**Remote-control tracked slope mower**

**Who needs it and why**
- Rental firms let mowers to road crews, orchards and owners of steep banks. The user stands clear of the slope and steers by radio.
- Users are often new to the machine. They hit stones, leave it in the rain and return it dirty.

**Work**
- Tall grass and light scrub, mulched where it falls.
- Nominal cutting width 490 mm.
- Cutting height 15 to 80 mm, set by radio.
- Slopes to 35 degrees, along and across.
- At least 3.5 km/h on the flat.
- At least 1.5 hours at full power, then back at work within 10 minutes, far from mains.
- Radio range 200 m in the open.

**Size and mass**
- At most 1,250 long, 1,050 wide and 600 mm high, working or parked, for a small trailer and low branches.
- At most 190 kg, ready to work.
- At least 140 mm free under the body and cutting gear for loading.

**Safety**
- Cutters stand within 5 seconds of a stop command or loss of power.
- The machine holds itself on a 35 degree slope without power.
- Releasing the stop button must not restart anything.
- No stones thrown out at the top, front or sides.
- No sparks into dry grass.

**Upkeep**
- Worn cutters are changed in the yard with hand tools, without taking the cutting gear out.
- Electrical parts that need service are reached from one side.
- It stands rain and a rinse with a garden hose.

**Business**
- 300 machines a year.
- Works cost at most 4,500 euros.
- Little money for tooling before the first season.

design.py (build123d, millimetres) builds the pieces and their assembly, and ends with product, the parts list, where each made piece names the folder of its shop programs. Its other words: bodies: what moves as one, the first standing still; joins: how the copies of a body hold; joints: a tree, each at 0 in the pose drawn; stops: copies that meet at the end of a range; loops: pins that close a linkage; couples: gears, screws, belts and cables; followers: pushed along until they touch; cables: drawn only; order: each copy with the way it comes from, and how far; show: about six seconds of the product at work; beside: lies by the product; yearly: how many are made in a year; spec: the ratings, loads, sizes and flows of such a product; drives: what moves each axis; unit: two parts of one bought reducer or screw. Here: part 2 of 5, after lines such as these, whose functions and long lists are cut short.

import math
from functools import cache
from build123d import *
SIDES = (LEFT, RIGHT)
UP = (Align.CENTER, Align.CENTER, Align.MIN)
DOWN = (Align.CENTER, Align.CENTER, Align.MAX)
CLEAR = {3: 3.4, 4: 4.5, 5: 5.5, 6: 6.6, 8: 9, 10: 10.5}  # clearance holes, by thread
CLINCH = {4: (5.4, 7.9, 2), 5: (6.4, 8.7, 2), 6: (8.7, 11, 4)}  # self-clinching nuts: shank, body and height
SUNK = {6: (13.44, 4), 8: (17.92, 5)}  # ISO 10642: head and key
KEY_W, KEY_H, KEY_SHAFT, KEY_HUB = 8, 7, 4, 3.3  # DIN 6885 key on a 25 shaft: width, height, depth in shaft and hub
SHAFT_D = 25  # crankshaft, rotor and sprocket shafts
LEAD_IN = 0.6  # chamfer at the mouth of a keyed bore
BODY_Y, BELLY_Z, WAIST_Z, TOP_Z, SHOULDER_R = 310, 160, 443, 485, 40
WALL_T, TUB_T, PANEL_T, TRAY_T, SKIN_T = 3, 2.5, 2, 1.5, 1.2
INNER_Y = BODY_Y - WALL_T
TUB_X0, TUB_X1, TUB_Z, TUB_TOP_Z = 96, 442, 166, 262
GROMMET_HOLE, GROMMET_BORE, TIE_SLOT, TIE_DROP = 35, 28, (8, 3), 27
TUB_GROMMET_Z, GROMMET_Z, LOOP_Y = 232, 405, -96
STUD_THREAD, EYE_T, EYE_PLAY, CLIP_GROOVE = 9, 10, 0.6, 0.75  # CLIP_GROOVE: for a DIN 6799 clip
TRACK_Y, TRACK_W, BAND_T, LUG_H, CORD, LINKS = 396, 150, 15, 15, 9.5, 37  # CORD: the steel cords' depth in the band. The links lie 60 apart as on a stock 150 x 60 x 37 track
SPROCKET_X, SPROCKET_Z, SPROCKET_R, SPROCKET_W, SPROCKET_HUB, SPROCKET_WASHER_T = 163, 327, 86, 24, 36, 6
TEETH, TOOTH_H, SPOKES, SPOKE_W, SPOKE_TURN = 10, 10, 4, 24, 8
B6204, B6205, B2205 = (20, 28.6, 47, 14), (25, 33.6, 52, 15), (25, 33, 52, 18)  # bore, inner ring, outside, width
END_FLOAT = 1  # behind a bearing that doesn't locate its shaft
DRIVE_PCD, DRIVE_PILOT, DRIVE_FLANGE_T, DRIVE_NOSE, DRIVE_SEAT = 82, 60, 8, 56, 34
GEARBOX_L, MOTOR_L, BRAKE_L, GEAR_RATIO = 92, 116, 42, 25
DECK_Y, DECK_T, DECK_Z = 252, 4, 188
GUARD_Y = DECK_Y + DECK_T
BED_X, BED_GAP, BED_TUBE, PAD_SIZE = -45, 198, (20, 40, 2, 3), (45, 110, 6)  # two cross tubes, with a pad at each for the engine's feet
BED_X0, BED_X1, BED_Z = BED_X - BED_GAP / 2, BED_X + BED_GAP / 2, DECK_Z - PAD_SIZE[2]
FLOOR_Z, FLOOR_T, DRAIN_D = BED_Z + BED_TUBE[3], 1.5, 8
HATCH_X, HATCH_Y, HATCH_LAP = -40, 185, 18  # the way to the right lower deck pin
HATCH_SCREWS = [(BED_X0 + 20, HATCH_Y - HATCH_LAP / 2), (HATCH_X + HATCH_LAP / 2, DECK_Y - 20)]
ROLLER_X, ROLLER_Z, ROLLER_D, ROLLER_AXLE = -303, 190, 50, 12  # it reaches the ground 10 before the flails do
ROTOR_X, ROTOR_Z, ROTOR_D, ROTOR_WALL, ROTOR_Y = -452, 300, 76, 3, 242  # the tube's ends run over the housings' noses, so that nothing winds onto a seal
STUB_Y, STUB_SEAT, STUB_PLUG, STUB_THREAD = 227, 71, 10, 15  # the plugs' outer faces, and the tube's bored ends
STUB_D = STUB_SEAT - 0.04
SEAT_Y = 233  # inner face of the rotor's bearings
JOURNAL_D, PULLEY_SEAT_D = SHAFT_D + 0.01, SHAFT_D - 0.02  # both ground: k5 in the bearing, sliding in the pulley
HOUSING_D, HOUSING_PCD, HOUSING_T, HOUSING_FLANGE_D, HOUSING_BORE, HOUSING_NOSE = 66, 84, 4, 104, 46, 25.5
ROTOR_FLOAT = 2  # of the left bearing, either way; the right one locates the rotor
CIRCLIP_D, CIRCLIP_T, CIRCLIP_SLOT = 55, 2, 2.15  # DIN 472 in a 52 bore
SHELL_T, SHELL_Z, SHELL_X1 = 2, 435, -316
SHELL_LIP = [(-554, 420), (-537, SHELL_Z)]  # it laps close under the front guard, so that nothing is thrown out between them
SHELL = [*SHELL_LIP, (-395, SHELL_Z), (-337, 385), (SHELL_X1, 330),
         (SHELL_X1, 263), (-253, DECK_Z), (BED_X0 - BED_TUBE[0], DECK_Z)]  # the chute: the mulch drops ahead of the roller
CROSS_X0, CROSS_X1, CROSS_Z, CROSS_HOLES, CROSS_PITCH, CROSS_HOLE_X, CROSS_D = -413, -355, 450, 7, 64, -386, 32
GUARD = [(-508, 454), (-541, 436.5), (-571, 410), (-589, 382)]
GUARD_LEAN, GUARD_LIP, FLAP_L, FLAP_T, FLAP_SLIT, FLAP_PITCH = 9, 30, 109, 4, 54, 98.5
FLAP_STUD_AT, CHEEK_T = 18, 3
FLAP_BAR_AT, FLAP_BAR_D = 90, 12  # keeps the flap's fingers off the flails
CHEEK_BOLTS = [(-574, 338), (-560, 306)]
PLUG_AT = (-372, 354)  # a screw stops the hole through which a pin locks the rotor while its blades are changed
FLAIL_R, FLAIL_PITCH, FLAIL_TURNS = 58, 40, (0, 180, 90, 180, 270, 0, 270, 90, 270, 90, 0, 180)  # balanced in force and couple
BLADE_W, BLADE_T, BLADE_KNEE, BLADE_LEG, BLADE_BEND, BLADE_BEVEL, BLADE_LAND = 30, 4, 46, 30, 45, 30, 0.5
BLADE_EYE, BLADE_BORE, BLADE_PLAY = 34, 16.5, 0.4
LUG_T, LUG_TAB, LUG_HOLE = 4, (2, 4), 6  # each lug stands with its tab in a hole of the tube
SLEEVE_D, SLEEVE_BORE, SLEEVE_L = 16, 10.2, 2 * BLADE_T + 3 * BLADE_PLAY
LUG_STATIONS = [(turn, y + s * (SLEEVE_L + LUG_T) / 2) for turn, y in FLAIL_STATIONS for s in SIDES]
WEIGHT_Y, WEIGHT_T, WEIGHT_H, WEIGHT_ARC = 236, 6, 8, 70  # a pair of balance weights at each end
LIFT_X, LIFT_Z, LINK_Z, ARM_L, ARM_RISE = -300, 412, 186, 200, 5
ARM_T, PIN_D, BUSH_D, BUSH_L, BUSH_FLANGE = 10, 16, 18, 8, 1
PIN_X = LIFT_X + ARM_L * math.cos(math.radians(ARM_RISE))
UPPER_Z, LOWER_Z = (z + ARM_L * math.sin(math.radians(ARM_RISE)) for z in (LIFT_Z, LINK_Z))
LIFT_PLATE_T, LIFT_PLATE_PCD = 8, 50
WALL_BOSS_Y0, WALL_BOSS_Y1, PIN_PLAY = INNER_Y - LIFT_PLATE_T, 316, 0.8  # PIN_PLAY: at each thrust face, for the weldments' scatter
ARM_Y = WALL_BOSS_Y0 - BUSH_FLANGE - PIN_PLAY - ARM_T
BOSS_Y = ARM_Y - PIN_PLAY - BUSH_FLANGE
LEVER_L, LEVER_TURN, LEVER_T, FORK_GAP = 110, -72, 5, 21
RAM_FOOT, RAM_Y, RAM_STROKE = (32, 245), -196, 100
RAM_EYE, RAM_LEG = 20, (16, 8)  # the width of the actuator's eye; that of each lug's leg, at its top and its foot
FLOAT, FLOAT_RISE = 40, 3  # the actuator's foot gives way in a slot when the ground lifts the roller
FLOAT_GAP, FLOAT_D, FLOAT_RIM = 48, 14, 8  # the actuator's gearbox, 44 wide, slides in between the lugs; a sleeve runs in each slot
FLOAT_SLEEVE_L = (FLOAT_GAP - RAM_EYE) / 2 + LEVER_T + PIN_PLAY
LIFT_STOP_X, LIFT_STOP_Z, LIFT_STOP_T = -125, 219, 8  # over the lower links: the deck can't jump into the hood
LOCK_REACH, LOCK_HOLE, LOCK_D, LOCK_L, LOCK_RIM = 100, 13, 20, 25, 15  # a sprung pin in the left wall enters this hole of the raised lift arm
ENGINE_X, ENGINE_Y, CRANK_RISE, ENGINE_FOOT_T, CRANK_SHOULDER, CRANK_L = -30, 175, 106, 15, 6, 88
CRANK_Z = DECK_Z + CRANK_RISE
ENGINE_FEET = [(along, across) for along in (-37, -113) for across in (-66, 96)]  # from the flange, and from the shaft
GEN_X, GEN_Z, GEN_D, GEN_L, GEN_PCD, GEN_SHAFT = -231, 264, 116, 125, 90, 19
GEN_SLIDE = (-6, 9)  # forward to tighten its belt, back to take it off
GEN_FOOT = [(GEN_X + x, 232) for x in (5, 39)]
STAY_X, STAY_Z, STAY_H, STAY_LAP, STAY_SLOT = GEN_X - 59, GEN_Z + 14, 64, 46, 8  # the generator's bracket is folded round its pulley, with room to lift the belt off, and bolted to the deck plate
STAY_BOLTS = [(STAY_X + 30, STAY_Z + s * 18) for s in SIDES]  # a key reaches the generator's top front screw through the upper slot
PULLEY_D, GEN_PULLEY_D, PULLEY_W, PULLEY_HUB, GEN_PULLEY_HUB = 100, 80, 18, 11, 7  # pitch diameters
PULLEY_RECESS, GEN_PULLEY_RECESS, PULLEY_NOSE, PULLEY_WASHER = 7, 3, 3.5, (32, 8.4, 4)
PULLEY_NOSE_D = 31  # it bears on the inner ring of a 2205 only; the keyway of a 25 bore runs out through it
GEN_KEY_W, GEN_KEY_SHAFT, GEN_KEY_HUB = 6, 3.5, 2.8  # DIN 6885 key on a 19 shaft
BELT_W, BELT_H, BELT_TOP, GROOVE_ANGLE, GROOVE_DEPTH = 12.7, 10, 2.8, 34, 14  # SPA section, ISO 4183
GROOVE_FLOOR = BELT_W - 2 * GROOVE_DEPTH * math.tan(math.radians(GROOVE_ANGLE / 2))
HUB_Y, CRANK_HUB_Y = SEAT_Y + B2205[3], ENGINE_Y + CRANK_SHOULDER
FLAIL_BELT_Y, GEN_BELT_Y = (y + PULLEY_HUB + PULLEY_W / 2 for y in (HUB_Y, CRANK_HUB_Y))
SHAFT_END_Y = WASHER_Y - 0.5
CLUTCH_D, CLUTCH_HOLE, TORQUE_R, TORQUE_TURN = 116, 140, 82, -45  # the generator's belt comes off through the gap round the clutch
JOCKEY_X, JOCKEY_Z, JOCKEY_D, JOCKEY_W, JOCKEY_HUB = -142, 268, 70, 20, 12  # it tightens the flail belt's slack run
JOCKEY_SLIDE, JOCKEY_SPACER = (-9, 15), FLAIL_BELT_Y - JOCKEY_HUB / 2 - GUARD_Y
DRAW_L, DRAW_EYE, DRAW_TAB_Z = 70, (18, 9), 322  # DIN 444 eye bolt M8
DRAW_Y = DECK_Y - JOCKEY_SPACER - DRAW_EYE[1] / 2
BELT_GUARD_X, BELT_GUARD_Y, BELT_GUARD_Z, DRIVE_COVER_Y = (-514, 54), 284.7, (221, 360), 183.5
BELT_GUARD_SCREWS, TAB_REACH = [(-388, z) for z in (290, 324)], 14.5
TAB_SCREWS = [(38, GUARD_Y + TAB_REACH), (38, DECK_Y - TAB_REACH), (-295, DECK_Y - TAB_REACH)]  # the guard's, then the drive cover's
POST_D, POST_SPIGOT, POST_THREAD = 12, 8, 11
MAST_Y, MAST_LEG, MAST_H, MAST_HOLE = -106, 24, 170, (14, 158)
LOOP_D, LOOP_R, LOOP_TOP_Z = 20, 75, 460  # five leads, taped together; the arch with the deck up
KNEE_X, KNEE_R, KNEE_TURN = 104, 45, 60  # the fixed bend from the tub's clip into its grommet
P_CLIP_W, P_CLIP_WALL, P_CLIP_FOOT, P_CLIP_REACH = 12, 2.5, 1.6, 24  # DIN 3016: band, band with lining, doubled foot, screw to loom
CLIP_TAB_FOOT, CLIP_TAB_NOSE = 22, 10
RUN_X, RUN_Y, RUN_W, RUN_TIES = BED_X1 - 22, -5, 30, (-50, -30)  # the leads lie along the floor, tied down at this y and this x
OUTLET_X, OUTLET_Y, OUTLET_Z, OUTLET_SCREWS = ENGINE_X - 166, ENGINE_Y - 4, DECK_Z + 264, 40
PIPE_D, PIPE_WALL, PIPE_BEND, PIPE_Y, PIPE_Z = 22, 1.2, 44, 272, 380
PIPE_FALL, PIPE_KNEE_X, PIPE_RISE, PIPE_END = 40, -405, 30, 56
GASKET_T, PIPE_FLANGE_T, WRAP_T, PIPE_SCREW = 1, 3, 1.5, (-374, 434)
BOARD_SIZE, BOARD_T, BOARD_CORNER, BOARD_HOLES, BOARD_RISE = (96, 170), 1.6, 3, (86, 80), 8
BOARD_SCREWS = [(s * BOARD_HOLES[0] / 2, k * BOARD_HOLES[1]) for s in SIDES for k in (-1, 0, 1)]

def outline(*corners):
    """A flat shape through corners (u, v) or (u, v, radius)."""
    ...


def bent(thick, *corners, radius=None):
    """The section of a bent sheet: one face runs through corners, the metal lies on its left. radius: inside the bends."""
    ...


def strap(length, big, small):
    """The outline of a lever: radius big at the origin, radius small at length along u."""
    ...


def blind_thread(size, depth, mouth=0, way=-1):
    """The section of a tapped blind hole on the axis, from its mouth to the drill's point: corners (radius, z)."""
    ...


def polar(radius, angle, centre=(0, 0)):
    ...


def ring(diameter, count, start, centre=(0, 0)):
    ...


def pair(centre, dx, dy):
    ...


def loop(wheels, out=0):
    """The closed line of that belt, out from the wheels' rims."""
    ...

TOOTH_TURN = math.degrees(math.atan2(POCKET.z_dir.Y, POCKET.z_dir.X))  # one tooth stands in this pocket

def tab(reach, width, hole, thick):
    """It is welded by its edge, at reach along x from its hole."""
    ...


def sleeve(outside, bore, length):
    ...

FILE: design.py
def sprocket_casting(stock=0):
    """The sprocket as cast, with stock on the hub's faces. It parts at z = 0."""
    hub, rim, web = SPROCKET_HUB / 2 + stock, SPROCKET_W / 2, 6
    half = [(0, hub), (32 - stock / 12, hub), (33, web, 3), (SPROCKET_R - 22, web, 4), (SPROCKET_R - 16, rim, 2), (SPROCKET_R - 0.4, rim, 1.5), (SPROCKET_R, 0)]
    with BuildSketch() as windows:
        Circle(SPROCKET_R - 23)
        Circle(39, mode=Mode.SUBTRACT)
        with PolarLocations(0, SPOKES // 2, SPOKE_TURN, 180):
            Rectangle(2 * SPROCKET_R, SPOKE_W, mode=Mode.SUBTRACT)
        fillet(windows.vertices(), 6)
    with BuildSketch() as teeth:
        with PolarLocations(SPROCKET_R, TEETH, TOOTH_TURN):
            add(outline((-6, -14), (TOOTH_H, -7, 3), (TOOTH_H, 7, 3), (-6, 14)))
    with BuildPart() as casting:
        with BuildSketch(Plane.XZ):
            add(outline(*half, *[(r, -z, *more) for r, z, *more in half[-2::-1]]))
        revolve(axis=Axis.Z)
        for s in SIDES:
            extrude(teeth.sketch, amount=s * (rim - 2), taper=2)
            extrude(windows.sketch, amount=s * (web + 1.5), taper=-3, mode=Mode.SUBTRACT)
    return casting.part


def keyed_bore(diameter, width, depth, length):
    """The room in a hub for a shaft and its key, with a lead-in at z = 0."""
    with BuildPart() as bore:
        Cylinder(diameter / 2, length, align=UP)
        Cone(diameter / 2 + LEAD_IN, diameter / 2, LEAD_IN, align=UP)
        Box(diameter / 2 + depth, width, length, align=(Align.MIN, Align.CENTER, Align.MIN))
    return bore.part


def make_sprocket():
    with BuildPart() as sprocket:
        add(sprocket_casting())
        with Locations((0, 0, -SPROCKET_HUB / 2)):
            add(keyed_bore(SHAFT_D, KEY_W, KEY_HUB, SPROCKET_HUB), mode=Mode.SUBTRACT)
    return sprocket.part


def make_sprocket_washer():
    return sleeve(48, CLEAR[10], SPROCKET_WASHER_T)


def make_drive_housing():
    """Its bearing is a light press fit (K7), and stands clear of the shoulder: the gearbox locates the shaft."""
    bore, rim, clear, floor = (B6205[2] - 0.01) / 2, HOUSING_FLANGE_D / 2, HOUSING_BORE / 2, DRIVE_SEAT - END_FLOAT
    with BuildPart() as housing:
        with BuildSketch(Plane.XZ):
            add(outline((clear, 4), (DRIVE_PILOT / 2 + 0.03, 4), (DRIVE_PILOT / 2 + 0.03, 0.5), (DRIVE_PILOT / 2 + 0.53, 0), (rim - 0.5, 0), (rim, 0.5), (rim, DRIVE_FLANGE_T - 0.5),
                        (rim - 0.5, DRIVE_FLANGE_T), (31.5, DRIVE_FLANGE_T), (31.5, DRIVE_NOSE - 1), (30.5, DRIVE_NOSE), (bore + 0.6, DRIVE_NOSE), (bore, DRIVE_NOSE - 1), (bore, floor), (clear, floor)))
        revolve(axis=Axis.Z)
        with PolarLocations(DRIVE_PCD / 2, 4, 45):
            Hole(CLEAR[8] / 2)
    return housing.part


SEAL_SLEEVE_D, SEAL_SLEEVE_L = 32, TRACK_Y - SPROCKET_HUB / 2 - BODY_Y - DRIVE_SEAT - B6205[3]


def turned_sleeve(outside, bore, length):
    with BuildPart() as tube:
        add(sleeve(outside, bore, length))
        chamfer(tube.edges().filter_by(GeomType.CIRCLE).group_by(SortBy.RADIUS)[-1], 0.4)
    return tube.part


def make_seal_sleeve():
    return turned_sleeve(SEAL_SLEEVE_D, SHAFT_D + 0.1, SEAL_SLEEVE_L)


# ---------------------------------------------------------------- deck and flail head

ROTOR, ROLLER, CRANK, GENERATOR, JOCKEY = (ROTOR_X, ROTOR_Z), (ROLLER_X, ROLLER_Z), (ENGINE_X, CRANK_Z), (GEN_X, GEN_Z), (JOCKEY_X, JOCKEY_Z)
HOUSING_BOLTS, TORQUE_AT = ring(HOUSING_PCD, 4, 45, ROTOR), polar(TORQUE_R, TORQUE_TURN, CRANK)
DECK_PINS = [(PIN_X, UPPER_Z), (PIN_X, LOWER_Z)]


def deck_plate(behind_post, before_post):
    """What both plates share. The corners of the top edge run forward."""
    rear, top = BED_X1 + BED_TUBE[0] + 4, BED_Z + BED_TUBE[1] + 4
    with BuildSketch() as plate:
        add(outline((CROSS_X1 + 4, CROSS_Z + 1, 3), (CROSS_X0 - 2, CROSS_Z + 1), (-430, SHELL_Z + 5), (-527, SHELL_Z + 5), *SHELL_LIP[::-1], (-566, 402), (-582, 376), (-586, 345),
                    (-598, 222, 60), (-520, 171, 90), (-280, 171), (-250, 176), (rear, 176, 4), (rear, top, 4), (BED_X1, top), *behind_post,
                    (PIN_X + 22, UPPER_Z + 22, 21), (PIN_X - 14, UPPER_Z + 22, 21), *before_post, (-333, 388), (CROSS_X1 + 4, 406)))
        with Locations(*DECK_PINS):
            Circle(12.15, mode=Mode.SUBTRACT)  # the pivot bosses
        with Locations(ROTOR):
            Circle(HOUSING_D / 2 + 0.1, mode=Mode.SUBTRACT)
        with Locations(ROLLER):
            Circle(CLEAR[8] / 2, mode=Mode.SUBTRACT)
        with Locations(*CHEEK_BOLTS):
            Circle(CLINCH[6][0] / 2, mode=Mode.SUBTRACT)
    return plate.sketch


def make_left_deck_plate():
    with BuildPart() as plate:
        with BuildSketch():
            add(deck_plate([(-70, 250, 20)], [(-205, 300, 30), (-300, 300, 10), (-311, 332)]))
            add(outline((-205, 245, 12), (-96, 245, 12), (-103, 420, 6)), mode=Mode.SUBTRACT)  # the engine draws air here too
            with Locations(*HOUSING_BOLTS):
                Circle(CLEAR[8] / 2, mode=Mode.SUBTRACT)
            with Locations(PLUG_AT):
                Circle(CLINCH[6][0] / 2, mode=Mode.SUBTRACT)
        extrude(amount=DECK_T)
    return plate.part


def make_right_deck_plate():
    """It is the back of the belt guard too."""
    top, rim = BELT_GUARD_Z[1] + 1, CRANK_Z + CLUTCH_HOLE / 2 + 15
    with BuildPart() as plate:
        with BuildSketch():
            add(deck_plate([(BED_X1, rim, 20), (-76, rim, 10)], [(-168, top, 20), (-322, top, 6)]))
            with Locations(*HOUSING_BOLTS, PIPE_SCREW, *STAY_BOLTS):
                Circle(CLINCH[6][0] / 2, mode=Mode.SUBTRACT)
            with Locations(CRANK):
                Circle(CLUTCH_HOLE / 2, mode=Mode.SUBTRACT)
            with Locations(TORQUE_AT):
                Circle(CLEAR[8] / 2, mode=Mode.SUBTRACT)
            with Locations((JOCKEY_X, JOCKEY_Z + sum(JOCKEY_SLIDE) / 2)):
                SlotCenterToCenter(JOCKEY_SLIDE[1] - JOCKEY_SLIDE[0], CLEAR[8], rotation=90, mode=Mode.SUBTRACT)
            with Locations(*BELT_GUARD_SCREWS):
                Circle(POST_SPIGOT / 2 + 0.15, mode=Mode.SUBTRACT)
        extrude(amount=DECK_T)
    return plate.part


ENGINE_BOLTS = [(ENGINE_X - across, ENGINE_Y + along) for along, across in ENGINE_FEET]
PAD_Y = (ENGINE_BOLTS[0][1] + ENGINE_BOLTS[2][1]) / 2
PAD_HOLES = [(x - BED_X0, y - PAD_Y) for x, y in ENGINE_BOLTS[1::2]]


def make_cross_tube():
    """The two of them raise the engine's rocking to about 80 Hz, above its 60 turns a second."""
    width, high, wall, corner = BED_TUBE
    with BuildPart() as tube:
        with BuildSketch():
            RectangleRounded(width, high, corner)
            RectangleRounded(width - 2 * wall, high - 2 * wall, corner - wall, mode=Mode.SUBTRACT)
        extrude(amount=DECK_Y, both=True)
    return tube.part


def make_engine_pad():
    """x = 0 is the cross tube's face. The bolts' heads lie flush in the underside, z = 0."""
    with BuildPart() as pad:
        with BuildSketch():
            Rectangle(*PAD_SIZE[:2], align=(Align.MIN, Align.CENTER))
        extrude(amount=PAD_SIZE[2])
        with Locations(*level(PAD_HOLES, 0, -1)):
            CounterSinkHole(CLEAR[8] / 2, SUNK[8][0] / 2, counter_sink_angle=90)
    return pad.part


def make_deck_floor():
    """It shuts the clippings out of the engine's air."""
    with BuildPart() as floor:
        with BuildSketch(Plane.XY.offset(FLOOR_Z)):
            Polygon((BED_X0, -DECK_Y), (BED_X1, -DECK_Y), (BED_X1, DECK_Y), (HATCH_X, DECK_Y), (HATCH_X, HATCH_Y), (BED_X0, HATCH_Y), align=None)
            with Locations((BED_X0, PAD_Y), (BED_X1, PAD_Y)):
                Rectangle(2 * PAD_SIZE[0], PAD_SIZE[1], mode=Mode.SUBTRACT)
            with Locations(*pair((BED_X1 - 15, 0), 0, 2 * DECK_Y - 30)):
                Circle(DRAIN_D / 2, mode=Mode.SUBTRACT)
            with Locations(*HATCH_SCREWS):
                Circle(CLINCH[5][0] / 2, mode=Mode.SUBTRACT)
            with Locations(Location((RUN_X, RUN_TIES[0]), 90), (RUN_TIES[1], MAST_Y)), Locations(*pair((0, 0), 0, RUN_W)):
                SlotOverall(*TIE_SLOT, mode=Mode.SUBTRACT)  # for the loom's ties
        extrude(amount=FLOOR_T)
    return floor.part


def make_floor_hatch():
    front, rear, near, far = BED_X0 + 1, HATCH_X + HATCH_LAP, HATCH_Y - HATCH_LAP, DECK_Y - 1
    with BuildPart() as hatch:
        with BuildSketch():
            add(outline((front, near, 4), (rear, near, 4), (rear, far, 4), (front, far, 4)))
            with Locations(*HATCH_SCREWS):
                Circle(CLEAR[5] / 2, mode=Mode.SUBTRACT)
        extrude(amount=-SKIN_T)
    return hatch.part


def make_cable_mast():
    with BuildPart() as mast:
        with BuildSketch():
            add(bent(PANEL_T, (0, MAST_LEG), (0, 0), (MAST_LEG, 0)))
        extrude(amount=MAST_H)
        with BuildSketch(Plane.XZ), Locations(MAST_HOLE):
            Circle(CLINCH[5][0] / 2)
        extrude(amount=-PANEL_T, mode=Mode.SUBTRACT)
    return mast.part


MAST_SCREW = (BED_X0 + MAST_HOLE[0], FLOOR_Z + FLOOR_T + MAST_HOLE[1])
KNEE_END = polar(KNEE_R, -90 - KNEE_TURN, (KNEE_X, TUB_GROMMET_Z + KNEE_R))
MAST_CLIP, TUB_CLIP = polar(P_CLIP_REACH, 0, MAST_SCREW), polar(P_CLIP_W / 2, 180 - KNEE_TURN, KNEE_END)
TAB_SCREW, P_CLIP_RISE = polar(P_CLIP_REACH, 90 - KNEE_TURN, TUB_CLIP), LOOP_D / 2 + P_CLIP_WALL


def make_clip_tab():
    """It stands on the tub's top flange. Its back slopes, so that the gearmotor passes on its way in."""
    reach, foot, nose = TUB_X0 + CLIP_TAB_FOOT - TAB_SCREW[0], TUB_TOP_Z - TAB_SCREW[1], CLIP_TAB_NOSE
    with BuildPart() as plate:
        with BuildSketch():
            add(outline((reach, foot), (reach, foot + 6), (nose, nose, 5), (-nose, nose, 5), (-nose, foot, 5)))
            Circle(5 / 2, mode=Mode.SUBTRACT)  # M5
        extrude(amount=-DECK_T)
    return plate.part


def make_head_shell():
    with BuildPart() as shell:
        with BuildSketch(Plane.XZ):
            add(bent(SHELL_T, *SHELL[::-1]))
        extrude(amount=DECK_Y, both=True)
        with Locations(*level(pair((SHELL[-1][0] - 15, 0), 0, 2 * ENGINE_Y - 30), DECK_Z)):
            Hole(DRAIN_D / 2, SHELL_T)
    return shell.part


def make_crossmember():
    (x0, z0), (x1, z1) = SHELL[2:4]
    foot = z0 + (z1 - z0) * (CROSS_X1 - SHELL_T - x0) / (x1 - x0)  # where the rear leg meets the shell
    drop = CROSS_Z - SHELL_Z - SHELL_T * math.sqrt(0.5)
    with BuildPart() as member:
        with BuildSketch(Plane.XZ):
            add(bent(SHELL_T, (CROSS_X1, foot), (CROSS_X1, CROSS_Z), (CROSS_X0, CROSS_Z), (CROSS_X0 - drop, CROSS_Z - drop)))
        extrude(amount=DECK_Y, both=True)
        with Locations((CROSS_HOLE_X, 0, CROSS_Z)), GridLocations(0, CROSS_PITCH, 1, CROSS_HOLES):
            Hole(CROSS_D / 2, SHELL_T)
    return member.part


GUARD_EDGE = polar(GUARD_LIP, -90 - GUARD_LEAN, GUARD[-1])
FLAP_PLANE = Plane((GUARD[-1][0], 0, GUARD[-1][1]), (0, 1, 0), (math.cos(math.radians(GUARD_LEAN)), 0, -math.sin(math.radians(GUARD_LEAN)))).offset(PANEL_T)  # v runs up the lip's inner face
FLAP_STUDS = [(k * FLAP_PITCH, -FLAP_STUD_AT) for k in range(-2, 3)]


def make_front_guard():
    with BuildPart() as guard:
        with BuildSketch(Plane.XZ):
            add(bent(PANEL_T, *GUARD, GUARD_EDGE))
        extrude(amount=GUARD_Y, both=True)
    return guard.part


def make_guard_cheek():
    with BuildPart() as cheek:
        with BuildSketch():
            add(outline((-489, 458, 2), *GUARD, GUARD_EDGE, (-590, 325), (-568, 291, 8), (-546, 296, 8), (-522, 338, 20), (-469, 372, 4)))
            add(outline((-519, 411, 3), (-541, 396, 20), (-562, 372, 6), (-561, 359, 4), (-531, 351, 12), (-507, 362, 12), (-500, 379, 20), (-506, 405, 5)), mode=Mode.SUBTRACT)
            with Locations(*CHEEK_BOLTS):
                Circle(CLEAR[6] / 2, mode=Mode.SUBTRACT)
        extrude(amount=CHEEK_T)
    return cheek.part


def make_flap():
    with BuildPart() as flap:
        with BuildSketch():
            Polygon((-GUARD_Y + 1, -FLAP_L), (GUARD_Y - 1, -FLAP_L), (GUARD_Y - 1, -6), (-GUARD_Y + 1, -6), align=None)
            with Locations((0, -FLAP_L)), GridLocations(FLAP_PITCH, 0, 4, 1):
                SlotOverall(2 * FLAP_SLIT, 2, rotation=90, mode=Mode.SUBTRACT)
            with Locations(*FLAP_STUDS):
                Circle(3.5, mode=Mode.SUBTRACT)
        extrude(amount=FLAP_T)
    return flap.part


def make_flap_strip():
    with BuildPart() as strip:
        with BuildSketch():
            with Locations((0, -FLAP_STUD_AT)):
                RectangleRounded(2 * DECK_Y - 14, 20, 2)
            with Locations(*FLAP_STUDS):
                Circle(CLEAR[5] / 2, mode=Mode.SUBTRACT)
        extrude(amount=PANEL_T)
    return strip.part


def make_flap_bar():
    with BuildPart() as bar:
        Cylinder(FLAP_BAR_D / 2, 2 * DECK_Y)
    return bar.part


def rotor_blank():
    """The tube with both ends bored true for the stubs."""
    bore, seat, floor = ROTOR_D / 2 - ROTOR_WALL, STUB_SEAT / 2, STUB_Y - STUB_PLUG
    half = [(bore, floor), (seat, floor), (seat, ROTOR_Y - 0.6), (seat + 0.6, ROTOR_Y), (ROTOR_D / 2, ROTOR_Y)]
    with BuildPart() as tube:
        with BuildSketch(Plane.XZ):
            add(outline(*half, *[(r, -z) for r, z in half[::-1]]))
        revolve(axis=Axis.Z)
    return tube.part


LUG_HOLES = [Plane((*polar(ROTOR_D / 2, turn), -y), z_dir=(*polar(1, turn), 0)) for turn, y in LUG_STATIONS]


def make_rotor_tube():
    with BuildPart() as tube:
        add(rotor_blank())
        with Locations(*LUG_HOLES):
            Hole(LUG_HOLE / 2, ROTOR_WALL + 1)
    return tube.part


def make_balance_weight():
    """The welded and ground rotor is balanced in two planes, to grade G6.3 of ISO 21940 at 3600 rpm (50 g mm at each end): the two weights
    of an end stand opposite, are moved toward its light side until it runs true, and are welded there. Blades go on in sets matched to 1 g."""
    with BuildPart() as weight:
        with BuildSketch():
            Circle(ROTOR_D / 2 + WEIGHT_H)
            Circle(ROTOR_D / 2, mode=Mode.SUBTRACT)
            Polygon((0, 0), *[polar(ROTOR_D, s * WEIGHT_ARC / 2) for s in SIDES], align=None, mode=Mode.INTERSECT)
        extrude(amount=WEIGHT_T / 2, both=True)
    return weight.part


ROTOR_KEY_Y, ROTOR_KEY_L = 262, 18


def rotor_stub(driven, stock=0):
    """z = 0 is the plug's outer face, inside the tube. stock: what the lathe leaves for grinding."""
    plug, shoulder, hub, end = STUB_D / 2, SEAT_Y - STUB_Y, HUB_Y - STUB_Y, SHAFT_END_Y - STUB_Y
    journal = JOURNAL_D / 2 + stock
    seat = journal if stock else PULLEY_SEAT_D / 2
    beyond = ([*dict.fromkeys([(journal, hub), (seat, hub)]), (seat, end - 1 - stock), (PULLEY_SEAT_D / 2 - 1, end), *blind_thread(8, STUB_THREAD, end)] if driven
              else [(journal, hub - 1 - stock), (JOURNAL_D / 2 - 1, hub), (0, hub)])
    with BuildPart() as stub:
        with BuildSketch(Plane.XZ):
            add(outline((0, -STUB_PLUG), (plug - 0.3, -STUB_PLUG), (plug, 0.3 - STUB_PLUG), (plug, 0), (15.5, 0), (15.5, shoulder), (journal, shoulder), *beyond))
        revolve(axis=Axis.Z)
    return stub.part


def make_idle_stub():
    return rotor_stub(False)


def make_drive_stub():
    with BuildPart() as stub:
        add(rotor_stub(True))
        with BuildSketch(Plane.YZ.offset(SHAFT_D / 2)):
            with Locations((0, ROTOR_KEY_Y - STUB_Y)):
                SlotOverall(ROTOR_KEY_L, KEY_W, rotation=90)
        extrude(amount=-KEY_SHAFT, mode=Mode.SUBTRACT)
    return stub.part

def make_flail_lug():
    """The bolt clamps a hardened sleeve between two of them, so nothing rubs in a lug."""
    with BuildPart() as lug:
        with BuildSketch():
            with Locations((24, 0)):
                add(strap(FLAIL_R - 24, 20, 16))
            Circle(ROTOR_D / 2, mode=Mode.SUBTRACT)
            with Locations((ROTOR_D / 2, 0)):
                Rectangle(2 * LUG_TAB[0], LUG_TAB[1])
            with Locations((FLAIL_R, 0)):
                Circle(CLEAR[10] / 2, mode=Mode.SUBTRACT)
        extrude(amount=LUG_T / 2, both=True)
    return lug.part


def flail_blank():
    """The blade before it is ground. It swings on the sleeve, about z; the cutting leg leans out to +z."""
    with BuildPart() as blank:
        with BuildSketch(Plane.XZ):
            add(bent(BLADE_T, (0, 0), (BLADE_KNEE, 0), polar(BLADE_LEG, BLADE_BEND, (BLADE_KNEE, 0)), radius=2.5 * BLADE_T))
        extrude(amount=BLADE_W / 2, both=True)
        Cylinder(BLADE_EYE / 2, BLADE_T, align=UP)
        Hole(BLADE_BORE / 2)
    return blank.part


def make_flail_blade():
    """Both edges are bevelled, so it can be turned round."""
    half, run = BLADE_W / 2, (BLADE_T - BLADE_LAND) / math.tan(math.radians(BLADE_BEVEL))
    leg = Plane((BLADE_KNEE, 0, 0), (0, 1, 0), (math.cos(math.radians(BLADE_BEND)), 0, math.sin(math.radians(BLADE_BEND))))
    with BuildPart() as blade:
        add(flail_blank())
        with BuildSketch(leg):
            for s in SIDES:
                Polygon((s * half, BLADE_T - BLADE_LAND), (s * half, -1), (s * (half - run), -1), (s * (half - run), 0), align=None)
        extrude(amount=BLADE_LEG + 1, both=True, mode=Mode.SUBTRACT)
    return blade.part


def make_flail_sleeve():
    return turned_sleeve(SLEEVE_D, SLEEVE_BORE, SLEEVE_L)


BEARING_Z = (SEAT_Y - GUARD_Y, HUB_Y - GUARD_Y)  # the bearing's faces in a rotor housing


def rotor_housing(inside):
    """z = 0 is the deck plate's outer face. inside: the section from the flange's face inward and down to the nose."""
    nose, rim = HOUSING_D / 2, HOUSING_FLANGE_D / 2
    with BuildPart() as housing:
        with BuildSketch(Plane.XZ):
            add(outline((nose - 1, -HOUSING_NOSE), (nose, 1 - HOUSING_NOSE), (nose, 0), (rim, 0), (rim, HOUSING_T - 0.5), (rim - 0.5, HOUSING_T), *inside))
        revolve(axis=Axis.Z)
    return housing.part


def make_closed_housing():
    """Its bearing floats."""
    bore, clear, floor = B2205[2] / 2, HOUSING_BORE / 2, BEARING_Z[1] + ROTOR_FLOAT
    with BuildPart() as housing:
        add(rotor_housing([(27, HOUSING_T), (17, HOUSING_T + 18), (0, HOUSING_T + 18), (0, 0), (clear, 0), (clear, floor), (bore, floor), (bore, 0.6 - HOUSING_NOSE), (bore + 0.6, -HOUSING_NOSE)]))
        with PolarLocations(HOUSING_PCD / 2, 4, 45):
            Hole(CLEAR[8] / 2)
    return housing.part


def make_open_housing():
    """Its bearing is held between the shoulder and a circlip. Its screws lie flush, clear of the pulley."""
    bore, clear, groove, (near, far) = B2205[2] / 2, HOUSING_BORE / 2, CIRCLIP_D / 2, BEARING_Z
    with BuildPart() as housing:
        add(rotor_housing([(bore + 0.6, HOUSING_T), (bore, HOUSING_T - 0.6), (bore, far + CIRCLIP_SLOT), (groove, far + CIRCLIP_SLOT), (groove, far), (bore, far), (bore, near),
                           (clear, near), (clear, -HOUSING_NOSE)]))
        with Locations((0, 0, HOUSING_T)), PolarLocations(HOUSING_PCD / 2, 4, 45):
            CounterSinkHole(CLEAR[6] / 2, SUNK[6][0] / 2, counter_sink_angle=90)
    return housing.part


def pulley(pitch_d, hub, neck, bore, recess):
    """z = 0 is the hub's end, which bears on a bearing's inner ring or a shoulder."""
    rim, middle, floor = pitch_d / 2 + BELT_TOP, hub + PULLEY_W / 2, GROOVE_FLOOR / 2
    with BuildPart() as wheel:
        with BuildSketch(Plane.XZ):
            add(outline((0, 0), (PULLEY_NOSE_D / 2, 0), (PULLEY_NOSE_D / 2, PULLEY_NOSE), (neck, PULLEY_NOSE), (neck, hub), (rim, hub), (rim, middle - BELT_W / 2),
                        (rim - GROOVE_DEPTH, middle - floor), (rim - GROOVE_DEPTH, middle + floor), (rim, middle + BELT_W / 2), (rim, hub + PULLEY_W),
                        (20, hub + PULLEY_W), (20, hub + PULLEY_W - recess), (0, hub + PULLEY_W - recess)))
        revolve(axis=Axis.Z)
        add(keyed_bore(*bore, hub + PULLEY_W), mode=Mode.SUBTRACT)
    return wheel.part


def make_pulley():
    return pulley(PULLEY_D, PULLEY_HUB, 22, (SHAFT_D, KEY_W, KEY_HUB), PULLEY_RECESS)


def make_generator_pulley():
    return pulley(GEN_PULLEY_D, GEN_PULLEY_HUB, 18, (GEN_SHAFT, GEN_KEY_W, GEN_KEY_HUB), GEN_PULLEY_RECESS)


def make_generator_bracket():
    """The generator's face is y = 0, the level end of the head's shell z = 0."""
    rise, front, rear = GEN_Z - DECK_Z, -14, 55
    stay, plate, travel = STAY_X - GEN_X, DECK_Y - ENGINE_Y, GEN_SLIDE[1] - GEN_SLIDE[0]
    with BuildPart() as bracket:
        with BuildSketch(Plane.YZ.offset(front)):
            add(bent(DECK_T, (0, 16), (0, 0), (plate - 7, 0)))
        extrude(amount=rear - front)
        with BuildSketch(Plane.XZ):
            add(outline((front, 16), (rear, 16), (46, rise + 46, 14), (-46, rise + 46), (-46, rise - 36, 14)))
            with Locations((0, rise)):
                Circle(20.2, mode=Mode.SUBTRACT)
                with PolarLocations(GEN_PCD / 2, 4, 45):
                    Circle(CLEAR[6] / 2, mode=Mode.SUBTRACT)
        extrude(amount=-DECK_T)
        with BuildSketch():
            with Locations(*[(x - GEN_X - sum(GEN_SLIDE) / 2, y - ENGINE_Y) for x, y in GEN_FOOT]):
                SlotCenterToCenter(travel, 10)
        extrude(amount=DECK_T, mode=Mode.SUBTRACT)
        with BuildSketch(Plane.XY.offset(STAY_Z - DECK_Z)):
            add(bent(DECK_T, (stay + STAY_LAP, plate), (stay, plate), (stay, 0), (stay + 4 * DECK_T, 0)))
        extrude(amount=STAY_H / 2, both=True)
        with BuildSketch(Plane.XZ.offset(-plate)):
            with Locations(*[(x - GEN_X - sum(GEN_SLIDE) / 2, z - DECK_Z) for x, z in STAY_BOLTS]):
                SlotCenterToCenter(travel, STAY_SLOT)
        extrude(amount=DECK_T, mode=Mode.SUBTRACT)
    return bracket.part


def make_jockey_spacer():
    return sleeve(20, 10, JOCKEY_SPACER)


def make_draw_tab():
    return tab(DECK_Y - DRAW_Y, 24, CLEAR[8], DECK_T)


def make_guard_tab():
    return tab(TAB_REACH, 20, 5, DECK_T)  # M5


def make_belt_guard():
    """It shuts the flail belt in against the deck plate from end to end."""
    (front, rear), (low, high), edge = BELT_GUARD_X, BELT_GUARD_Z, GUARD_Y + 0.5
    with BuildPart() as guard:
        with BuildSketch(Plane.YZ.offset(front + 5)):
            add(bent(SKIN_T, (edge, low), (BELT_GUARD_Y, low), (BELT_GUARD_Y, high), (edge + CHEEK_T, high)))
        extrude(amount=rear - front - 5)
        with BuildSketch(Plane.XY.offset(low + 5)):
            add(bent(SKIN_T, (front + 8, BELT_GUARD_Y), (front, BELT_GUARD_Y), (front, edge + CHEEK_T)))
        extrude(amount=high - low - 10)
        with BuildSketch(Plane.XZ.offset(-BELT_GUARD_Y)):
            with Locations(*BELT_GUARD_SCREWS):
                Circle(CLEAR[5] / 2)
        extrude(amount=SKIN_T, mode=Mode.SUBTRACT)
        with Locations(*level(TAB_SCREWS[:1], high)):
            Hole(CLEAR[5] / 2, SKIN_T)
    return guard.part


def make_drive_cover():
    """It lies over the generator's belt and the clutch, and its tail shuts the belt guard's end."""
    front, rear, low, high, edge = SHELL_X1 - 7, BELT_GUARD_X[1] + 2.5, BELT_GUARD_Z[0] + 7, BELT_GUARD_Z[1], DECK_Y - 2
    knee = high - 8
    stay_x0, stay_x1, stay_z = STAY_X + GEN_SLIDE[0] - 3, STAY_X + DECK_T + GEN_SLIDE[1] + 3, STAY_Z + STAY_H / 2 + 3  # the notch for the generator's stay
    shaft_x, shaft_z = GEN_X + 37, GEN_Z + 36  # and for its shaft
    with BuildPart() as cover:
        with BuildSketch(Plane.YZ.offset(front)):
            add(bent(SKIN_T, (edge, high), (DRIVE_COVER_Y, high), (DRIVE_COVER_Y, knee)))
        extrude(amount=rear - front - 15)  # the clutch's lead leaves through the open corner
        with BuildSketch(Plane.XZ.offset(-DRIVE_COVER_Y)):
            add(outline((front, knee), (SHELL_X1 + 3, 330), (SHELL_X1 + 3, 268), (stay_x0, 251, 3), (stay_x0, stay_z, 4), (stay_x1, stay_z, 4), (stay_x1, shaft_z, 4),
                        (shaft_x, shaft_z, 12), (shaft_x, low), (rear - 15, low, 4), (rear - 15, knee)))
            with Locations((ENGINE_X, low)):
                RectangleRounded(84, 214, 12, mode=Mode.SUBTRACT)
        extrude(amount=-SKIN_T)
        with BuildSketch(Plane.XZ.offset(-edge)):
            add(bent(SKIN_T, (rear, knee), (rear, high), (rear - 20, high)))
        extrude(amount=edge - DRIVE_COVER_Y - 5)
        with BuildSketch(Plane.YZ.offset(rear)):
            add(outline((DRIVE_COVER_Y + 5, knee), (DRIVE_COVER_Y + 5, low, 4), (BELT_GUARD_Y, low, 4), (BELT_GUARD_Y, knee, 4)))
        extrude(amount=-SKIN_T)
        with Locations(*level(TAB_SCREWS[1:], high)):
            Hole(CLEAR[5] / 2, SKIN_T)
    return cover.part


def make_guard_post():
    """Welded into the deck plate, whose outer face is z = 0."""
    high, rim, spigot = BELT_GUARD_Y - SKIN_T - GUARD_Y, POST_D / 2, POST_SPIGOT / 2
    with BuildPart() as post:
        with BuildSketch(Plane.XZ):
            add(outline(*blind_thread(5, POST_THREAD, high)[::-1], (rim - 0.5, high), (rim, high - 0.5), (rim, 0), (spigot, 0), (spigot, 0.5 - DECK_T), (spigot - 0.5, -DECK_T), (0, -DECK_T)))
        revolve(axis=Axis.Z)
    return post.part


# ---------------------------------------------------------------- exhaust

PIPE_FOOT_X = OUTLET_X - (OUTLET_Z - PIPE_Z) / math.tan(math.radians(PIPE_FALL))
PIPE_END_X, PIPE_END_Z = polar(PIPE_END, 180 - PIPE_RISE, (PIPE_KNEE_X, PIPE_Z))
PIPE_CORNERS = [(OUTLET_X, OUTLET_Y + GASKET_T, OUTLET_Z), (OUTLET_X, PIPE_Y, OUTLET_Z), (PIPE_FOOT_X, PIPE_Y, PIPE_Z), (PIPE_KNEE_X, PIPE_Y, PIPE_Z), (PIPE_END_X, PIPE_Y, PIPE_END_Z)]
PIPE_BORE, FLANGE_HOLES = PIPE_D - 2 * PIPE_WALL, pair((0, 0), OUTLET_SCREWS, 0)


def pipe(outside, bore, corners):
    with BuildPart() as tube:
        with BuildLine() as path:
            FilletPolyline(*corners, radius=PIPE_BEND)
        with BuildSketch(Plane(corners[0], z_dir=(0, 1, 0))):
            Circle(outside / 2)
            Circle(bore / 2, mode=Mode.SUBTRACT)
        sweep(path=path.wire())
    return tube.part


def make_tail_pipe():
    return pipe(PIPE_D, PIPE_BORE, PIPE_CORNERS)


def make_pipe_wrap():
    return pipe(PIPE_D + 2 * WRAP_T, PIPE_D, [(OUTLET_X, OUTLET_Y + 16, OUTLET_Z), *PIPE_CORNERS[1:3], (PIPE_SCREW[0] + 20, PIPE_Y, PIPE_Z)])


def exhaust_flange(bore, holes, thick):
    with BuildPart() as flange:
        with BuildSketch():
            with PolarLocations(0, 2):
                add(strap(OUTLET_SCREWS / 2, PIPE_D / 2 + 5, 7))
            Circle(bore / 2, mode=Mode.SUBTRACT)
            with Locations(*FLANGE_HOLES):
                Circle(holes / 2, mode=Mode.SUBTRACT)
        extrude(amount=thick)
    return flange.part


def make_pipe_flange():
    return exhaust_flange(PIPE_D + 0.2, CLEAR[5], PIPE_FLANGE_T)


def make_exhaust_gasket():
    return exhaust_flange(PIPE_BORE, CLEAR[5], GASKET_T)


def make_pipe_tab():
    """Welded on top of the pipe, z = 0; it is screwed to the deck plate, y = 0."""
    rise = PIPE_SCREW[1] - PIPE_Z - PIPE_D / 2
    with BuildPart() as stay:
        with BuildSketch(Plane.YZ):
            add(bent(PANEL_T, (0, rise + 10), (0, 0), (PIPE_Y - GUARD_Y + 5, 0)))
        extrude(amount=12, both=True)
        with BuildSketch(Plane.XZ), Locations((0, rise)):
            SlotCenterToCenter(4, CLEAR[6])
        extrude(amount=-PANEL_T, mode=Mode.SUBTRACT)
    return stay.part


# ---------------------------------------------------------------- lift

def make_lift_shaft():
    shoulder, end, journal = ARM_Y + ARM_T, INNER_Y - 2 * PIN_PLAY, PIN_D / 2 - 0.025
    half = [(0, end), (journal - 0.8, end), (journal, end - 0.8), (journal, shoulder), (SHAFT_D / 2, shoulder)]
    with BuildPart() as shaft:
        with BuildSketch(Plane.XZ):
            add(outline(*half, *[(r, -z) for r, z in half[::-1]]))
        revolve(axis=Axis.Z)
    return shaft.part


def lever(length, radii, holes, thick):
    with BuildPart() as arm:
        with BuildSketch():
            add(strap(length, *radii))
            Circle(holes[0] / 2, mode=Mode.SUBTRACT)
            with Locations((length, 0)):
                Circle(holes[1] / 2, mode=Mode.SUBTRACT)
        extrude(amount=thick / 2, both=True)
    return arm.part


def make_lift_arm():
    with BuildPart() as arm:
        add(lever(ARM_L, (23, 15), (SHAFT_D + 0.3, 10), ARM_T))  # M10 for the pin
        with Locations((LOCK_REACH, 0, 0)):
            Hole(LOCK_HOLE / 2)
    return arm.part


def make_lower_link():
    return lever(ARM_L, (15, 15), (10, 10), ARM_T)  # M10 for both pins


def make_lift_lever():
    return lever(LEVER_L, (24, 13), (SHAFT_D + 0.3, 8.3), LEVER_T)


def make_actuator_lug():
    """The deck's weight holds the sleeve in the front end of the slot. The leg runs down the tub's wall to the fold of its floor."""
    reach, drop, nose = TUB_X0 - RAM_FOOT[0], RAM_FOOT[1] - TUB_Z - TUB_T, FLOAT_D / 2 + FLOAT_RIM
    with BuildPart() as lug:
        with BuildSketch():
            add(outline((reach, 11), (FLOAT + 6, nose + 2, 10), (-nose, nose - 1, 12), (-nose, -nose, 12),
                        (reach - RAM_LEG[0], -nose, 10), (reach - RAM_LEG[1], -drop, 3), (reach, -drop)))
            with Locations(polar(FLOAT / 2, FLOAT_RISE)):
                SlotOverall(FLOAT + FLOAT_D + 0.1, FLOAT_D + 0.5, rotation=FLOAT_RISE, mode=Mode.SUBTRACT)
        extrude(amount=LEVER_T / 2, both=True)
    return lug.part


def make_float_sleeve():
    """The bolt clamps one to each side of the actuator's eye."""
    return sleeve(FLOAT_D, CLEAR[8], FLOAT_SLEEVE_L)


def make_lift_stop():
    """u runs in from the wall."""
    reach = INNER_Y - ARM_Y - 2
    with BuildPart() as block:
        with BuildSketch():
            add(outline((0, 0), (reach, 0), (reach, 8), (5, 26), (0, 26)))
        extrude(amount=LIFT_STOP_T / 2, both=True)
    return block.part


def make_lift_plate():
    with BuildPart() as plate:
        with BuildSketch():
            add(outline(*[(*corner, 9) for corner in ring(LIFT_PLATE_PCD + 36, 3, 0)]))
            Circle(BUSH_D / 2, mode=Mode.SUBTRACT)
            with PolarLocations(LIFT_PLATE_PCD / 2, 3):
                Circle(6 / 2, mode=Mode.SUBTRACT)  # M6
        extrude(amount=LIFT_PLATE_T)
    return plate.part


def boss(spigot, length, bore=BUSH_D, rim=12):
    """Welded into a plate by its spigot, and reamed for two bushes or tapped."""
    with BuildPart() as eye:
        with BuildSketch(Plane.XZ):
            add(outline((bore / 2, 0), (rim - 0.5, 0), (rim, 0.5), (rim, spigot), (rim + 2, spigot), (rim + 2, length - 0.5), (rim + 1.5, length), (bore / 2, length)))
        revolve(axis=Axis.Z)
    return eye.part


def make_deck_boss():
    return boss(DECK_T, BOSS_Y - DECK_Y)


def make_wall_boss():
    return boss(BODY_Y - WALL_BOSS_Y0, WALL_BOSS_Y1 - WALL_BOSS_Y0)


def make_lock_boss():
    return boss(BODY_Y - WALL_BOSS_Y0, LOCK_L, LOCK_D, LOCK_RIM)  # M20 x 1.5


DECK_PIN_L = ARM_Y - (DECK_Y - BUSH_FLANGE - PIN_PLAY)
WALL_PIN_L = WALL_BOSS_Y1 + BUSH_FLANGE + PIN_PLAY - ARM_Y - ARM_T
PIN_AF, PIN_HEAD, PIN_THREAD, PIN_RELIEF = 22, 5, ARM_T, (7.8, 2)


def pivot_pin(length):
    """A shoulder pin from hexagon bar: z = 0 is under the head, and the M10 end screws into an arm or link."""
    shank, neck, relief, end = PIN_D / 2 - 0.025, PIN_RELIEF[0] / 2, -length - PIN_RELIEF[1], -length - PIN_THREAD
    with BuildPart() as pin:
        with BuildSketch(Plane.XZ):
            add(outline((0, 0), (shank, 0), (shank, -length + 0.5), (shank - 0.5, -length), (neck, -length), (neck, relief), (5, relief), (5, end + 1), (4, end), (0, end)))
        revolve(axis=Axis.Z)
        with BuildSketch():
            RegularPolygon(PIN_AF / 2, 6, major_radius=False)
        extrude(amount=PIN_HEAD)
    return pin.part


def make_deck_pin():
    return pivot_pin(DECK_PIN_L)


def make_wall_pin():
    return pivot_pin(WALL_PIN_L)


def make_control_board():
    with BuildPart() as board:
        with BuildSketch():
            RectangleRounded(*BOARD_SIZE, BOARD_CORNER)
            with Locations(*BOARD_SCREWS):
                Circle(3.2 / 2, mode=Mode.SUBTRACT)
        extrude(amount=BOARD_T)
    return board.part


# ---------------------------------------------------------------- bought: fasteners and bearings

BUTTON = {4: (7.6, 2.2, 2.5), 5: (9.5, 2.75, 3), 6: (10.5, 3.3, 4), 8: (14, 4.4, 5)}  # ISO 7380: head, height, key
HEXAGON = {5: (8, 3.5, 4.7), 6: (10, 4, 5.2), 8: (13, 5.3, 6.8), 10: (16, 6.4, 8.4), 12: (18, 7.5, 10.8)}  # across flats, head, nut
FLANGE = {6: (14.2, 6.6), 8: (18, 8.1), 10: (22.3, 9.2)}  # DIN 6921: flange, head
WELD_NUT = (14, 6.5)  # DIN 929 M8: across flats, height
THIN_NUT = (18, 6)  # ISO 4035 M12 x 1
FLAP_STUD, GEN_STUD = (5, 16), (8, 16)  # ISO 13918: thread and length
WASHERS = {6: (12, 6.4, 1.6), 8: (16, 8.4, 1.6)}  # ISO 7089


def shank(size, length):
    with BuildPart() as rod:
        Cylinder(size / 2, length, align=DOWN)
        chamfer(rod.edges().group_by(Axis.Z)[0], min(0.6, size / 8))
    return rod.part


def hexagon(across, high):
    with BuildPart() as head:
        with BuildSketch():
            RegularPolygon(across / 2, 6, major_radius=False)
        extrude(amount=high)
        Cone(0.48 * across + 1.7 * high, 0.48 * across, high, align=UP, mode=Mode.INTERSECT)
    return head.part


def make_button_screw(size, length):
    head, high, key = BUTTON[size]
    with BuildPart() as screw:
        with BuildSketch(Plane.XZ):
            with BuildLine():
                Polyline((0.22 * head, high), (0, high), (0, 0), (head / 2, 0), (head / 2, 0.15 * high))
                RadiusArc((0.22 * head, high), (head / 2, 0.15 * high), 0.55 * head)
            make_face()
        revolve(axis=Axis.Z)
        with BuildSketch(Plane.XY.offset(high)):
            RegularPolygon(key / 2, 6, major_radius=False)
        extrude(amount=-0.6 * high, mode=Mode.SUBTRACT)
        add(shank(size, length))
    return screw.part


def make_cap_screw(size, length, head, key):
    with BuildPart() as screw:
        Cylinder(head / 2, size, align=UP)
        chamfer(screw.edges().group_by(Axis.Z)[-1], size / 10)
        with BuildSketch(Plane.XY.offset(size)):
            RegularPolygon(key / 2, 6, major_radius=False)
        extrude(amount=-0.55 * size, mode=Mode.SUBTRACT)
        add(shank(size, length))
    return screw.part


def make_sunk_screw(size, length):
    head, key = SUNK[size]
    with BuildPart() as screw:
        Cone(size / 2, head / 2, (head - size) / 2, align=DOWN)
        add(shank(size, length))
        with BuildSketch():
            RegularPolygon(key / 2, 6, major_radius=False)
        extrude(amount=-0.4 * size, mode=Mode.SUBTRACT)
    return screw.part


def make_eye_bolt():
    """Its eye lies about y, and its shank points to +z."""
    with BuildPart() as bolt:
        Cylinder(8 / 2, DRAW_L, align=UP)
        chamfer(bolt.edges().group_by(Axis.Z)[-1], 0.6)
        with BuildSketch(Plane.XZ):
            Circle(DRAW_EYE[0] / 2)
        extrude(amount=DRAW_EYE[1] / 2, both=True)
        with BuildSketch(Plane.XZ):
            Circle(8.1 / 2)
        extrude(amount=DRAW_EYE[1], both=True, mode=Mode.SUBTRACT)
    return bolt.part


def make_hex_bolt(size, length):
    with BuildPart() as bolt:
        add(hexagon(*HEXAGON[size][:2]))
        add(shank(size, length))
    return bolt.part


def make_flange_bolt(size, length):
    with BuildPart() as bolt:
        add(hexagon(HEXAGON[size][0], FLANGE[size][1]))
        Cylinder(FLANGE[size][0] / 2, 1.4, align=UP)
        add(shank(size, length))
    return bolt.part


def nut_body(size, across, high, flange=0, collar=0):
    with BuildPart() as nut:
        add(hexagon(across, high))
        if flange:
            Cylinder(flange / 2, 1.4, align=UP)
        if collar:
            with Locations((0, 0, high)):
                Cone(0.47 * across, 0.4 * across, collar, align=UP)  # holds the nylon ring
        Hole(size / 2)
    return nut.part


def make_nut(size, collar=0):
    return nut_body(size, *HEXAGON[size][::2], collar=collar)


def make_flange_nut(size):
    return nut_body(size, HEXAGON[size][0], size, flange=FLANGE[size][0])


def make_weld_nut():
    return nut_body(8, *WELD_NUT)


def make_clinch_nut(size):
    with BuildPart() as nut:
        Cylinder(CLINCH[size][1] / 2, CLINCH[size][2], align=UP)
        Cylinder(CLINCH[size][0] / 2, 0.9, align=DOWN)
        Hole(size / 2)
    return nut.part


def make_weld_stud(size, length):
    with BuildPart() as stud:
        Cylinder(size / 2 + 0.75, 1, align=UP)
        Cylinder(size / 2, length, align=UP)
        chamfer(stud.edges().group_by(Axis.Z)[-1], 0.5)
    return stud.part


CLEVIS_GRIP = FORK_GAP + 2 * LEVER_T + 0.4


def make_clevis_pin():
    with BuildPart() as pin:
        with BuildSketch(Plane.XZ):
            add(outline((0, 3), (6.2, 3), (7, 2.2), (7, 0), (3.98, 0), (3.98, -CLEVIS_GRIP), (3, -CLEVIS_GRIP), (3, -CLEVIS_GRIP - CLIP_GROOVE), (3.98, -CLEVIS_GRIP - CLIP_GROOVE),
                        (3.98, -CLEVIS_GRIP - 3), (3.2, -CLEVIS_GRIP - 3.8), (0, -CLEVIS_GRIP - 3.8)))
        revolve(axis=Axis.Z)
    return pin.part


def make_e_clip():
    with BuildPart() as clip:
        with BuildSketch():
            Circle(6)
            Circle(3, mode=Mode.SUBTRACT)
            Polygon((0, -2.6), (7, -3.4), (7, 3.4), (0, 2.6), align=None, mode=Mode.SUBTRACT)
        extrude(amount=0.7)
    return clip.part


def make_deck_lock():
    """Its sprung pin is drawn back, flush with the thread's end."""
    with BuildPart() as lock:
        with Locations((0, 0, 20)):
            Cylinder(13, 22, align=UP)
        fillet(lock.edges().group_by(Axis.Z)[-1], 3)
        Cylinder(6, 21, align=UP)
        add(hexagon(27, 9))
        add(shank(LOCK_D, LOCK_L))
    return lock.part


def make_circlip():
    outer = CIRCLIP_D / 2
    with BuildPart() as clip:
        with BuildSketch():
            Circle(outer)
            with Locations((0, -1)):
                Circle(outer - 3.7, mode=Mode.SUBTRACT)  # it thins toward its lugs
            with Locations(*pair((0, 4.5 - outer), 12.6, 0)):
                Circle(2.8)
                Circle(1.25, mode=Mode.SUBTRACT)
            Rectangle(7.6, 2 * outer, align=(Align.CENTER, Align.MAX), mode=Mode.SUBTRACT)
        extrude(amount=CIRCLIP_T)
    return clip.part


def make_pan_screw():
    with BuildPart() as screw:
        Cylinder(5.6 / 2, 2.4, align=UP)
        fillet(screw.edges().group_by(Axis.Z)[-1], 1.2)
        with Locations((0, 0, 2.4)), PolarLocations(0, 2, 0, 180):
            Box(3, 0.6, 2.8, mode=Mode.SUBTRACT)
        add(shank(3, 6))
    return screw.part


def make_key(width, high, length):
    """It lies along z, with its underside on x = 0."""
    with BuildPart() as key:
        with BuildSketch(Plane.YZ):
            SlotOverall(length, width, rotation=90)
        extrude(amount=high)
    return key.part


def make_inner_ring(bearing):
    return sleeve(bearing[1], bearing[0], bearing[3])


def make_outer_ring(bearing):
    with BuildPart() as race:
        add(sleeve(bearing[2], bearing[1] + 0.2, bearing[3]))
        with Locations((0, 0, 0), (0, 0, bearing[3])):
            Cylinder(bearing[2] / 2 - 3.5, 0.6, mode=Mode.SUBTRACT)  # the seals lie a little deep
    return race.part


def make_shaft_seal():
    with BuildPart() as seal:
        with BuildSketch(Plane.XZ):
            add(outline((26, 0), (26, 7), (17, 7), (16, 2), (16, 1), (17.5, 1), (19, 5.5), (24, 5.5), (24, 0)))
        revolve(axis=Axis.Z)
    return seal.part


def make_bush():
    """The flange stands on z = 0."""
    with BuildPart() as bush:
        Cylinder(12, BUSH_FLANGE, align=UP)
        Cylinder(BUSH_D / 2 + 0.03, BUSH_L - BUSH_FLANGE, align=DOWN)  # oversize, to be pressed into an H7 bore
        Hole(PIN_D / 2 + 0.02)
    return bush.part


def make_grommet(panel):
    with BuildPart() as grommet:
        with BuildSketch(Plane.XZ):
            bore, hole = GROMMET_BORE / 2, GROMMET_HOLE / 2
            add(outline((bore, -2.2, 1), (hole + 2.5, -2.2, 1), (hole + 2.5, 0), (hole, 0), (hole, panel), (hole + 2.5, panel), (hole + 2.5, panel + 2.2, 1), (bore, panel + 2.2, 1)))
        revolve(axis=Axis.Z)
    return grommet.part


def make_p_clip():
    """Its foot lies on z = 0, and the loom runs along y."""
    with BuildPart() as clip:
        with BuildSketch(Plane.XZ):
            with Locations((-P_CLIP_W / 2, 0)):
                Rectangle(P_CLIP_REACH + P_CLIP_W / 2, P_CLIP_FOOT, align=Align.MIN)
            with Locations((P_CLIP_REACH, P_CLIP_RISE)):
                Circle(P_CLIP_RISE)
                Circle(LOOP_D / 2, mode=Mode.SUBTRACT)
        extrude(amount=P_CLIP_W / 2, both=True)
        Hole(CLEAR[5] / 2)
    return clip.part


def make_belt(wheels):
    """An SPA belt round wheels (u, v, pitch radius); its middle plane is z = 0."""
    path, low = loop(wheels), BELT_W / 2 - BELT_H * math.tan(math.radians(GROOVE_ANGLE / 2))
    run = path.edges().filter_by(GeomType.LINE)[0]
    out = Vector(0, 0, 1).cross(run % 0)
    out *= math.copysign(1, out.dot(run @ 0 - Vector(wheels[0][:2])))
    with BuildPart() as belt:
        with BuildSketch(Plane(run @ 0.5, out, run % 0)):
            Polygon((BELT_TOP, -BELT_W / 2), (BELT_TOP, BELT_W / 2), (BELT_TOP - BELT_H, low), (BELT_TOP - BELT_H, -low), align=None)
        sweep(path=path)
    return belt.part


FLAIL_BELT = [(*ROTOR, PULLEY_D / 2), (*JOCKEY, -JOCKEY_D / 2 - BELT_TOP), (*CRANK, PULLEY_D / 2)]
GEN_BELT = [(*GENERATOR, GEN_PULLEY_D / 2), (*CRANK, PULLEY_D / 2)]


def make_jockey_pulley():
    rim, half, hub = JOCKEY_D / 2, JOCKEY_W / 2, JOCKEY_HUB / 2
    section = [(10.1, hub - 0.3), (21, hub - 0.3), (21, 1.5), (rim - 1.5, 1.5), (rim - 1.5, half), (rim, half)]
    with BuildPart() as wheel:
        with BuildSketch(Plane.XZ):
            add(outline(*section, *[(r, -z) for r, z in section[::-1]]))
        revolve(axis=Axis.Z)
    return wheel.part


def make_jockey_hub():
    return sleeve(20, 8.1, JOCKEY_HUB)


ROLLER_Y, ROLLER_THREAD = DECK_Y - 3, 15


def make_roller():
    rim, bore = ROLLER_D / 2, ROLLER_AXLE / 2 + 0.05
    section = [(rim - 1.5, ROLLER_Y - 18), (bore, ROLLER_Y - 18), (bore, ROLLER_Y), (rim, ROLLER_Y, 2)]
    with BuildPart() as roller:
        with BuildSketch(Plane.XZ):
            add(outline(*section, *[(r, -z, *more) for r, z, *more in section[::-1]]))
        revolve(axis=Axis.Z)
    return roller.part


def make_roller_axle():
    rod = ROLLER_AXLE / 2
    section = [(0, DECK_Y - ROLLER_THREAD), (4, DECK_Y - ROLLER_THREAD), (4, DECK_Y), (rod + 3, DECK_Y), (rod + 3, ROLLER_Y + 0.3), (rod, ROLLER_Y + 0.3)]
    with BuildPart() as axle_:
        with BuildSketch(Plane.XZ):
            add(outline(*section, *[(r, -z) for r, z in section[::-1]]))
        revolve(axis=Axis.Z)
    return axle_.part


# ---------------------------------------------------------------- bought: drives. The flange is z = 0 and the shaft points to +z

SPROCKET_AT = TRACK_Y - INNER_Y  # the sprocket's middle, from the gearbox's flange
DRIVE_SHAFT_L = SPROCKET_AT + SPROCKET_HUB / 2 - 0.5
SPROCKET_KEY_L = 28
MOTOR_GLANDS, BRAKE_GLAND = (-GEARBOX_L - 58, -GEARBOX_L - 94), -GEARBOX_L - MOTOR_L - BRAKE_L / 2


def make_gearbox():
    with BuildPart() as case:
        with BuildSketch(Plane.XZ):
            add(outline((15.1, 6), (DRIVE_PILOT / 2, 6), (DRIVE_PILOT / 2, 0), (50, 0), (50, -26), (46, -30), (46, -GEARBOX_L + 18), (50, -GEARBOX_L + 14), (50, -GEARBOX_L),
                        (7.1, -GEARBOX_L), (7.1, -GEARBOX_L + 20), (30, -GEARBOX_L + 20), (30, -34), (15.1, -34)))
        revolve(axis=Axis.Z)
        with PolarLocations(DRIVE_PCD / 2, 4, 45):
            Cylinder(8 / 2, 20, align=DOWN, mode=Mode.SUBTRACT)  # M8
    return case.part


def make_gearbox_shaft():
    with BuildPart() as shaft:
        with BuildSketch(Plane.XZ):
            seat = WALL_T + DRIVE_SEAT
            add(outline((0, -GEARBOX_L + 36), (28, -GEARBOX_L + 36), (28, -34.2), (15, -34.2), (15, seat), (SHAFT_D / 2, seat), (SHAFT_D / 2, DRIVE_SHAFT_L - 1), (SHAFT_D / 2 - 1, DRIVE_SHAFT_L),
                        (5, DRIVE_SHAFT_L), (5, DRIVE_SHAFT_L - 24), (0, DRIVE_SHAFT_L - 24)))  # with the planet carrier
        revolve(axis=Axis.Z)
        with Locations((SHAFT_D / 2 - KEY_SHAFT, 0, SPROCKET_AT)):
            add(make_key(KEY_W, KEY_H, SPROCKET_KEY_L), mode=Mode.SUBTRACT)
    return shaft.part


def make_motor_stator():
    with BuildPart() as motor:
        with BuildSketch(Plane.XY.offset(-GEARBOX_L)):
            RectangleRounded(104, 104, 24)
            with PolarLocations(52, 4), GridLocations(0, 12, 1, 5):
                Rectangle(6, 5, mode=Mode.SUBTRACT)  # cooling grooves
        extrude(amount=-MOTOR_L)
        with Locations((0, 0, -GEARBOX_L - 14)):
            Cylinder(27, MOTOR_L - 28, align=DOWN, mode=Mode.SUBTRACT)
        Hole(7.1)
        with Locations(*[Location((46, 0, z), (0, 90, 0)) for z in MOTOR_GLANDS]):
            Cylinder(11, 16, align=UP)  # cable glands
    return motor.part


def make_motor_rotor():
    with BuildPart() as rotor:
        with Locations((0, 0, -GEARBOX_L + 35.5)):
            Cylinder(7, MOTOR_L + 60, align=DOWN)  # from the sun gear to the brake's disc
        with Locations((0, 0, -GEARBOX_L - 14.2)):
            Cylinder(26.4, MOTOR_L - 28.4, align=DOWN)
    return rotor.part


def make_motor_brake():
    with BuildPart() as brake:
        with Locations((0, 0, -GEARBOX_L - MOTOR_L)):
            Cylinder(43, BRAKE_L, align=DOWN)
            fillet(brake.edges().group_by(Axis.Z)[0], 4)
            Cylinder(7.1, 30, align=DOWN, mode=Mode.SUBTRACT)
        with Locations(Location((40, 0, BRAKE_GLAND), (0, 90, 0))):
            Cylinder(6, 12, align=UP)
    return brake.part


GEN_HUB_AT = GEN_BELT_Y - PULLEY_W / 2 - GEN_PULLEY_HUB - ENGINE_Y
